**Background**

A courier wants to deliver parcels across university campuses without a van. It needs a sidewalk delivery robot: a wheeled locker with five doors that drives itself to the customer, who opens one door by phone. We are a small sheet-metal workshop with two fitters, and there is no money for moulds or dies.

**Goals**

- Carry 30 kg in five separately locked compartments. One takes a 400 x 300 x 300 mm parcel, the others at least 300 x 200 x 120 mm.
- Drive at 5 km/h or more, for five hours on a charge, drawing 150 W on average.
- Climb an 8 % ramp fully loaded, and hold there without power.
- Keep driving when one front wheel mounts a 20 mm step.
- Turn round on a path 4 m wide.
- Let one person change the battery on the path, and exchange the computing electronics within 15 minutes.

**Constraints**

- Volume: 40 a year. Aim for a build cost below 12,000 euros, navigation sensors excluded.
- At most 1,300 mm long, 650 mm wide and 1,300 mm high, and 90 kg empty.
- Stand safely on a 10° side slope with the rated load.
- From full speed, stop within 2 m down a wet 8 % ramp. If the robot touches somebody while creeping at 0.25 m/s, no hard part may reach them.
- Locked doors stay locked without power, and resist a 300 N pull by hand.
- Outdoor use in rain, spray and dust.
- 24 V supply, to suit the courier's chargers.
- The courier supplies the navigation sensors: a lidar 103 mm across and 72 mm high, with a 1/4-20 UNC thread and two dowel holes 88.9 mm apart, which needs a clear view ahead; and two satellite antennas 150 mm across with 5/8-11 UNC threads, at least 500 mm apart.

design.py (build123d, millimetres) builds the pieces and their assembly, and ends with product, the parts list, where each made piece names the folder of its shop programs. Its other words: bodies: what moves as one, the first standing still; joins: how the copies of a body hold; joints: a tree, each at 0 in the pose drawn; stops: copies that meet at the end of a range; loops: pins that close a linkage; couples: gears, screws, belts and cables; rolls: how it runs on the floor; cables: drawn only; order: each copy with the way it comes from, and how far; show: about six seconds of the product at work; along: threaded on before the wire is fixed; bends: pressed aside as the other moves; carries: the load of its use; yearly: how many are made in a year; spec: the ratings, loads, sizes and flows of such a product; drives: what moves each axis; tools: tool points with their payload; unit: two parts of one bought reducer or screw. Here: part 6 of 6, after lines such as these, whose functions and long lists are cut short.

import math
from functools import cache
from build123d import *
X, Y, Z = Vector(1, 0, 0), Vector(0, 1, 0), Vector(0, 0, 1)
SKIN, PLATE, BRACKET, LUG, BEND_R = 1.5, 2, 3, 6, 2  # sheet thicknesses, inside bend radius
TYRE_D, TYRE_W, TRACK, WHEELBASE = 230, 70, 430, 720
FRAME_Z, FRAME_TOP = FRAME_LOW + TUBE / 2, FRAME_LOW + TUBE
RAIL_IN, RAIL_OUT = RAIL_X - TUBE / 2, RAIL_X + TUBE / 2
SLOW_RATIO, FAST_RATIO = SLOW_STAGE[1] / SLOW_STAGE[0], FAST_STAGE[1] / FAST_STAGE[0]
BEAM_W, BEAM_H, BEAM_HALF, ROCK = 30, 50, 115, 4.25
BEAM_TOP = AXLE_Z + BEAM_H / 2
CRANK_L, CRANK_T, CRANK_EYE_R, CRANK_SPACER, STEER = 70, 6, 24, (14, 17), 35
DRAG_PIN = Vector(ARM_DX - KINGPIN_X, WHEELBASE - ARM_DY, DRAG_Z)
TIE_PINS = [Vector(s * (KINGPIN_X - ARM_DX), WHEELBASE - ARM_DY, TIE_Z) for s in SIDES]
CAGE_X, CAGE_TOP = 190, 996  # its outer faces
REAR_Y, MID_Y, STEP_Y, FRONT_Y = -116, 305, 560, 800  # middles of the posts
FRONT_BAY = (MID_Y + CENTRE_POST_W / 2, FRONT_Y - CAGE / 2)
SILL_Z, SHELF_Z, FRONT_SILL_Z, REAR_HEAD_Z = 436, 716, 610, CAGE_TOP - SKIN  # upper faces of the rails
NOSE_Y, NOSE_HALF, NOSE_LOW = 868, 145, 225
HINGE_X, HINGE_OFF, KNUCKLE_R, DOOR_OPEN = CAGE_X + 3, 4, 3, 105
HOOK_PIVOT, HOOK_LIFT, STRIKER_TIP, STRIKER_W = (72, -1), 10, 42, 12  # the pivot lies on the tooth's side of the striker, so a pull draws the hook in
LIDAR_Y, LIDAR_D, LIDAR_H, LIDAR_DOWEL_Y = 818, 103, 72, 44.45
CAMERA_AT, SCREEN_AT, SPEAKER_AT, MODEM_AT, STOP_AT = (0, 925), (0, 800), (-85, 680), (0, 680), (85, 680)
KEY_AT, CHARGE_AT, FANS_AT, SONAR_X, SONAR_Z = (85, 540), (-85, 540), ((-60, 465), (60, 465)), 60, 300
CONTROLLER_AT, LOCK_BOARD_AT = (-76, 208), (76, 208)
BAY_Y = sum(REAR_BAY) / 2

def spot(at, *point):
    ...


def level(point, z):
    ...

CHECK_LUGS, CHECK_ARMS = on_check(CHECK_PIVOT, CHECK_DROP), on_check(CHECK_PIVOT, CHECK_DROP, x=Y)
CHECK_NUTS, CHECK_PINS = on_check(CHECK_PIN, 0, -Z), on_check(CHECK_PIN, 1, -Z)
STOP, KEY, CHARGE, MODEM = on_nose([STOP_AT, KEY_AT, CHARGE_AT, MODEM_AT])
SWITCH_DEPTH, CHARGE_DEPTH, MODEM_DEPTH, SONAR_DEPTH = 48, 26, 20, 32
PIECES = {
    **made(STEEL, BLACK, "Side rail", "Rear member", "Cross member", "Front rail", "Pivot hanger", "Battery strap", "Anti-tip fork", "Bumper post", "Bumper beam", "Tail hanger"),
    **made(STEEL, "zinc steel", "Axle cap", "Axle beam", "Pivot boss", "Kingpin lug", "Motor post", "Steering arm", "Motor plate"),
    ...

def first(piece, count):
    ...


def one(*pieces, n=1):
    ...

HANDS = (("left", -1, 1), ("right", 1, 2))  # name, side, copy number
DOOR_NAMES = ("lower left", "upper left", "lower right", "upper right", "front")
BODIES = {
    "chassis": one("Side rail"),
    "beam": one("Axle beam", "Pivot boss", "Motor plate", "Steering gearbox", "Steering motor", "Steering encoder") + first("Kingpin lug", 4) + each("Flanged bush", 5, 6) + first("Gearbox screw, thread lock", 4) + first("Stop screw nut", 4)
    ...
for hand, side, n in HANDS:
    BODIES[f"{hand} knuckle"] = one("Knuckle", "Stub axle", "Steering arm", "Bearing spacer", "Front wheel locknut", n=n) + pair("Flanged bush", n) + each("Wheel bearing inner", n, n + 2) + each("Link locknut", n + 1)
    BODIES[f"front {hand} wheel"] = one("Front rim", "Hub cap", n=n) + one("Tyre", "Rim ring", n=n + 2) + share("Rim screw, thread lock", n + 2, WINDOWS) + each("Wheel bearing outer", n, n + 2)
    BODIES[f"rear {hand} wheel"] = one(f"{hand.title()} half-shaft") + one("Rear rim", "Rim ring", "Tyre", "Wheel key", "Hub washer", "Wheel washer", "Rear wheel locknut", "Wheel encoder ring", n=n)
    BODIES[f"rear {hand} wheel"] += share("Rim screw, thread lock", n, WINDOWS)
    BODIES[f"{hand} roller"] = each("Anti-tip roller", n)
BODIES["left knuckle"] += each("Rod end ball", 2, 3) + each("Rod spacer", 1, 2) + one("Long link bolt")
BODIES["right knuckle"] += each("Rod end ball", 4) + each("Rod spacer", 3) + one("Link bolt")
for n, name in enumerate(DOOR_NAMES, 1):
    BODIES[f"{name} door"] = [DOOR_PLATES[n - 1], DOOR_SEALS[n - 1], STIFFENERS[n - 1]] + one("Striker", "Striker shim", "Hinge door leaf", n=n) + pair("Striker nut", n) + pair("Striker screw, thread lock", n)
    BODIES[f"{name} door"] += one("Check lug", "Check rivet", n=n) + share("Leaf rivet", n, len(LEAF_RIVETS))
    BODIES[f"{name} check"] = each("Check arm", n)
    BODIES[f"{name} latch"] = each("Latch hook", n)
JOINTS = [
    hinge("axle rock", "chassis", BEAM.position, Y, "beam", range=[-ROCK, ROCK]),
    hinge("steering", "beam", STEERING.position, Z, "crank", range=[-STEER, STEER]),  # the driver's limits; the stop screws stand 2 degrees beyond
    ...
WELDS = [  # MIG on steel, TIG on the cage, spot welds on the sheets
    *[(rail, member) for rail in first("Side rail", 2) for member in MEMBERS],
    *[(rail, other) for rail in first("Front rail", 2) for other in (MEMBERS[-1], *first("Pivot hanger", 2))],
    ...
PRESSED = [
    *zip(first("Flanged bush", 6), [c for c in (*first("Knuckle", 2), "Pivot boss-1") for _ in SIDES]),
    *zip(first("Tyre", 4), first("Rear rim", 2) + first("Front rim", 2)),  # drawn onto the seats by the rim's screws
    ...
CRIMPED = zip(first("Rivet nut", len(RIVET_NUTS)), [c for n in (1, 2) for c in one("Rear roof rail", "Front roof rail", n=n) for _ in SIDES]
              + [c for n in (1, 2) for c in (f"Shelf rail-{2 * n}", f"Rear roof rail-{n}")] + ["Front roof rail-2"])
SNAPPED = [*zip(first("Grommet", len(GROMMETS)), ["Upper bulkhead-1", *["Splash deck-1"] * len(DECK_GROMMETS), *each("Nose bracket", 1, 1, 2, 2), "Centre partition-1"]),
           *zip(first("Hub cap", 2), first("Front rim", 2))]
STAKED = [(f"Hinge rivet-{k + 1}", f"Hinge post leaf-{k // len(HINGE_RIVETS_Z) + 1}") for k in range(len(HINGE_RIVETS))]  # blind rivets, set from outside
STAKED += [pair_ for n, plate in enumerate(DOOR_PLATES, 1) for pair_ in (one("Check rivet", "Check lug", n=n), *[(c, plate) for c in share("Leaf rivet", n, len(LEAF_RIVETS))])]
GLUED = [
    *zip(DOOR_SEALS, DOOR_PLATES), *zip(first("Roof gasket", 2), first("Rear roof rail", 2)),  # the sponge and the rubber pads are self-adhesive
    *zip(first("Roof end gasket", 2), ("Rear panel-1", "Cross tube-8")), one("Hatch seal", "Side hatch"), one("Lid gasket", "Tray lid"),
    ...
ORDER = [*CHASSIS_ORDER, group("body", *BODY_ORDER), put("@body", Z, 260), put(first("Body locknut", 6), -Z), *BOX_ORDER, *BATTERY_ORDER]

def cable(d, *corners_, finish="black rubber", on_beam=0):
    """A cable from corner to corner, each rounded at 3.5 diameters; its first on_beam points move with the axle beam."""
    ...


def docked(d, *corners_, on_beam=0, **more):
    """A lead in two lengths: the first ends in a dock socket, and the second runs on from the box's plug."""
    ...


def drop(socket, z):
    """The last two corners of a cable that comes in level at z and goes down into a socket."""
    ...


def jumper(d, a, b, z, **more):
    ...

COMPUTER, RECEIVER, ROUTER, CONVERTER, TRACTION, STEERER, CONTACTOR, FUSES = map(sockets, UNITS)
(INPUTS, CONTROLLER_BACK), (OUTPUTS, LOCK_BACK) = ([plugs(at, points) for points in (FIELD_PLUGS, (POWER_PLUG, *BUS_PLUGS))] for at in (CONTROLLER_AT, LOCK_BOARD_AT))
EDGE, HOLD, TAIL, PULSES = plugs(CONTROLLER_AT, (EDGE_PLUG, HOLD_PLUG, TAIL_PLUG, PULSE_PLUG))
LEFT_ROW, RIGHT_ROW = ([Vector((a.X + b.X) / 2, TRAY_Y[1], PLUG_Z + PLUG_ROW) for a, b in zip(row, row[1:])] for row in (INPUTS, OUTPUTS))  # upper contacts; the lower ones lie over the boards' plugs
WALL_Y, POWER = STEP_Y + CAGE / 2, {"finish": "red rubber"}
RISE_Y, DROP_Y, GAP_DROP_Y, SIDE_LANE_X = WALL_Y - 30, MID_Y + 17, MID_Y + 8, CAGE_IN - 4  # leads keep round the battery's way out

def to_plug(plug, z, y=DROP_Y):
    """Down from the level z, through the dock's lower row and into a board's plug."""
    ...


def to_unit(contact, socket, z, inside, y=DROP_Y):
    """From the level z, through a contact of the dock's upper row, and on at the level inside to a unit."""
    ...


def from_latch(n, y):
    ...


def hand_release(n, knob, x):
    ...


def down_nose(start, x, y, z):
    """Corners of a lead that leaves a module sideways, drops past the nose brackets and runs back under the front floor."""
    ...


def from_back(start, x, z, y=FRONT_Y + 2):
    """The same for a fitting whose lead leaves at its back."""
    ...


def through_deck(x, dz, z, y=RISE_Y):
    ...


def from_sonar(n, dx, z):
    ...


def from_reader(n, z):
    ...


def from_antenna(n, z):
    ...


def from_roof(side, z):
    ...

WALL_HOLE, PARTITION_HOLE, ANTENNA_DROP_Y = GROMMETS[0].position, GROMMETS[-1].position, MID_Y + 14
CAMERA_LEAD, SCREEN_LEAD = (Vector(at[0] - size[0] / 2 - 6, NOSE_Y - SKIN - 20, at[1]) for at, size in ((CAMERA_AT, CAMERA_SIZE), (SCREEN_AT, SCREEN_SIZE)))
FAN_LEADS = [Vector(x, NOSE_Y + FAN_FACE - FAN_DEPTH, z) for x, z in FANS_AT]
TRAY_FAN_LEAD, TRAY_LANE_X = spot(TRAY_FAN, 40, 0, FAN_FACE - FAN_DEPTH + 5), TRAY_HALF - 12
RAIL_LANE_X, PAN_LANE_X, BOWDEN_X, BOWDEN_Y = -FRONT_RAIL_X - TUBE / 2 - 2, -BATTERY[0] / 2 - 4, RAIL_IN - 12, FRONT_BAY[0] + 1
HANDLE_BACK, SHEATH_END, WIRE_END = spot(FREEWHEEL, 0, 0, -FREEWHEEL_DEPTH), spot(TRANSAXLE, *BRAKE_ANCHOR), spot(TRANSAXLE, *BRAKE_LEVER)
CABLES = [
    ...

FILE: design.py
    cable(3, TRAY_FAN_LEAD, (TRAY_LANE_X, TRAY_FAN_LEAD.Y, TRAY_FAN_LEAD.Z), (TRAY_LANE_X, LOCK_BOARD_AT[1], 320), *drop(OUTPUTS[7], 320)),
    # Sensors and fittings
    *from_reader(0, 280), *from_reader(1, 295),
    jumper(3.5, PULSES, RECEIVER[0], 386),
    *docked(3.5, (0, WHEELBASE + 15, BEAM_TOP + 3.5), (0, WHEELBASE + 70, BEAM_TOP + 3.5), (0, WHEELBASE + 70, SONAR_Z - 3), (SONAR_X, WHEELBASE + 50, SONAR_Z - 3),
            *through_deck(SONAR_X, -3, 473, RISE_Y - 6), *to_plug(INPUTS[2], 473), on_beam=2),
    *from_sonar(0, 2.5, 478), *from_sonar(1, -2.5, 483), *from_sonar(2, -2.5, 488), *from_sonar(3, 2.5, 493),
    *docked(4, *from_back(spot(MODEM, 0, 0, -MODEM_DEPTH), 149, 560, FRONT_Y - 3), (149, RISE_Y, 560), *to_unit(LEFT_ROW[2], ROUTER[1], 560, 363)),
    *docked(3.5, *from_back(Vector(SPEAKER_AT[0], NOSE_Y - 30, SPEAKER_AT[1]), -137, 540), (-137, RISE_Y, 540), *to_plug(OUTPUTS[7], 540)[:2], (OUTPUTS[7].X, 185, 345), *drop(COMPUTER[3], 345)),
    *docked(5, *down_nose(CAMERA_LEAD, -151, LIDAR_Y + 6, 553), *to_unit(LEFT_ROW[4], COMPUTER[4], 553, 366)),
    *docked(6, *down_nose(SCREEN_LEAD, -143, LIDAR_Y + 14, 566), *to_unit(LEFT_ROW[5], COMPUTER[5], 566, 366)),
    *[length for lead, plug in zip(FAN_LEADS, OUTPUTS[5:]) for length in docked(3, lead, (lead.X, WALL_Y + 60, lead.Z), *to_plug(plug, lead.Z))],
    *docked(6, *from_roof(1, 553), *to_unit(LEFT_ROW[3], ROUTER[2], 576, 363), finish="blue plastic"), *docked(4, *from_roof(-1, 566), *to_unit(RIGHT_ROW[3], RECEIVER[3], 581, 363)),
    *docked(4, *from_antenna(0, WALL_HOLE.Z), WALL_HOLE - Y * 50, (WALL_HOLE.X, ANTENNA_DROP_Y, WALL_HOLE.Z), (WALL_HOLE.X, ANTENNA_DROP_Y, 660),
            *to_unit(RIGHT_ROW[5], RECEIVER[5], 660, 363, ANTENNA_DROP_Y)),
    *docked(4, *from_antenna(1, CAGE_TOP - 13), level(PARTITION_HOLE + Y * 70, CAGE_TOP - 13), PARTITION_HOLE + Y * 25, (PARTITION_HOLE.X, MID_Y + 4, PARTITION_HOLE.Z),
            (PARTITION_HOLE.X, ANTENNA_DROP_Y, 640), *to_unit(RIGHT_ROW[4], RECEIVER[4], 640, 363, ANTENNA_DROP_Y)),
    # Latches, their hand releases, and the brake's
    *from_latch(0, MID_Y), *from_latch(1, MID_Y), *from_latch(2, MID_Y), *from_latch(3, MID_Y + 3.5), *from_latch(4, MID_Y + 3),
    hand_release(0, 0, 102), hand_release(1, 1, 107), hand_release(2, 4, 122), hand_release(3, 2, 112), hand_release(4, 3, 117),
    cable(5, HANDLE_BACK, HANDLE_BACK - X * 27, (RAIL_IN, BOWDEN_Y, HANDLE_BACK.Z), (RAIL_IN, BOWDEN_Y, 320), (BOWDEN_X, BOWDEN_Y, 280), (BOWDEN_X, BOWDEN_Y, FRAME_TOP + 15),
          (BOWDEN_X, SHEATH_END.Y, SHEATH_END.Z), SHEATH_END, finish="grey plastic"),
    cable(1.5, SHEATH_END, WIRE_END, finish="steel"),
]

COMPARTMENT_LOADS = (("Shelf-1", (0, BAY_Y, SILL_Z + SKIN), 12), ("Shelf-2", (0, BAY_Y, SHELF_Z + SKIN), 8), ("Front floor-1", (0, sum(FRONT_BAY) / 2, FRONT_SILL_Z + SKIN), 10))

product = {
    "name": "Sidewalk delivery robot",
    "yearly": 40,
    "pieces": PIECES,
    "bodies": BODIES,
    "joins": [[a, b, kind] for pairs, kind in ((WELDS, "weld"), (PRESSED, "press"), (CRIMPED, "crimp"), (SNAPPED, "snap"), (STAKED, "stake"), (GLUED, "glue")) for a, b in pairs],
    "joints": JOINTS,
    "loops": [
        {"between": ["drag link", "left knuckle"], "at": list(DRAG_PIN), "axis": list(Z)}, {"between": ["tie rod", "right knuckle"], "at": list(TIE_PINS[1]), "axis": list(Z)},
        *[{"between": [f"{name} check", "chassis"], "type": "slot", "at": list(level(pin.position, arm.position.Z)), "axis": list(Z), "along": list(Plane(arm).x_dir)}
          for name, arm, pin in zip(DOOR_NAMES, CHECK_ARMS, CHECK_PINS)],
    ],
    "bends": [[c, "Axle beam-1"] for c in first("Axle buffer", 2)],
    "couples": [
        *[{"follows": f"rear {hand} wheel", "drive": "differential", "ratio": 1, "between": one(f"{hand.title()} half-shaft", "Differential"), "unit": True}
          for hand, side, n in HANDS],  # in a turn the differential lets the wheels differ; this is straight running
        {"follows": "countershaft", "drive": "differential", "ratio": -SLOW_RATIO, "between": one("Countershaft", "Differential"), "unit": True},
        {"follows": "motor rotor", "drive": "countershaft", "ratio": -FAST_RATIO, "between": one("Motor rotor", "Countershaft"), "unit": True},
    ],
    "stops": [
        *[{"joint": "axle rock", "at": side * -ROCK, "between": ["Axle beam-1", f"Axle buffer-{n}"]} for hand, side, n in HANDS],
        *[{"joint": f"{name} door", "at": DOOR_OPEN, "between": one("Check arm", "Check pin, thread lock", n=n)} for n, name in enumerate(DOOR_NAMES, 1)],
    ],
    "drives": [
        {"joint": "differential", "by": one("Motor stator", "Motor rotor"), "rated": 22, "peak": 50, "speed": 815, "brake": True},
        {"joint": "steering", "by": one("Steering gearbox", "Steering shaft"), "rated": 20, "peak": 30, "speed": 60},
        *[{"joint": f"{name} latch", "by": one("Latch case", "Latch hook", n=n), "rated": 0.1, "peak": 0.3, "speed": 300}
          for n, name in enumerate(DOOR_NAMES, 1)],  # a solenoid lifts the hook, and its own spring drops it
    ],
    "rolls": {"along": list(Y), "driven_by": "rear left wheel",
              "wheels": [[f"{end} {hand} wheel", f"Tyre-{n + more}"] for end, more in (("rear", 0), ("front", 2)) for hand, side, n in HANDS]},
    "tools": [{"on": on, "at": list(at), "payload_kg": kg} for on, at, kg in COMPARTMENT_LOADS],
    "carries": [{"on": [on], "newtons": 10 * kg} for on, at, kg in COMPARTMENT_LOADS],
    "cables": CABLES,
    "order": ORDER,
    "show": [
        {"move": {"differential": -360}, "seconds": 1.5},
        {"move": {"steering": STEER}, "seconds": 0.6},
        {"move": {"steering": -STEER}, "seconds": 1.0},
        {"move": {"steering": 0}, "seconds": 0.5},
        {"move": {f"{name} latch": HOOK_LIFT for name in DOOR_NAMES}, "seconds": 0.2},
        {"move": {f"{name} door": DOOR_OPEN - 5 - 20 * (n % 2 == 0) for n, name in enumerate(DOOR_NAMES)}, "seconds": 1.3},
        {"move": {f"{name} door": 0 for name in DOOR_NAMES}, "seconds": 1.1},
        {"move": {f"{name} latch": 0 for name in DOOR_NAMES}, "seconds": 0.2},
    ],
    "spec": {"grams": 81000, "volts": 24, "watts": 150, "run_hours": 5, "use": "vehicle, outdoor"},
}
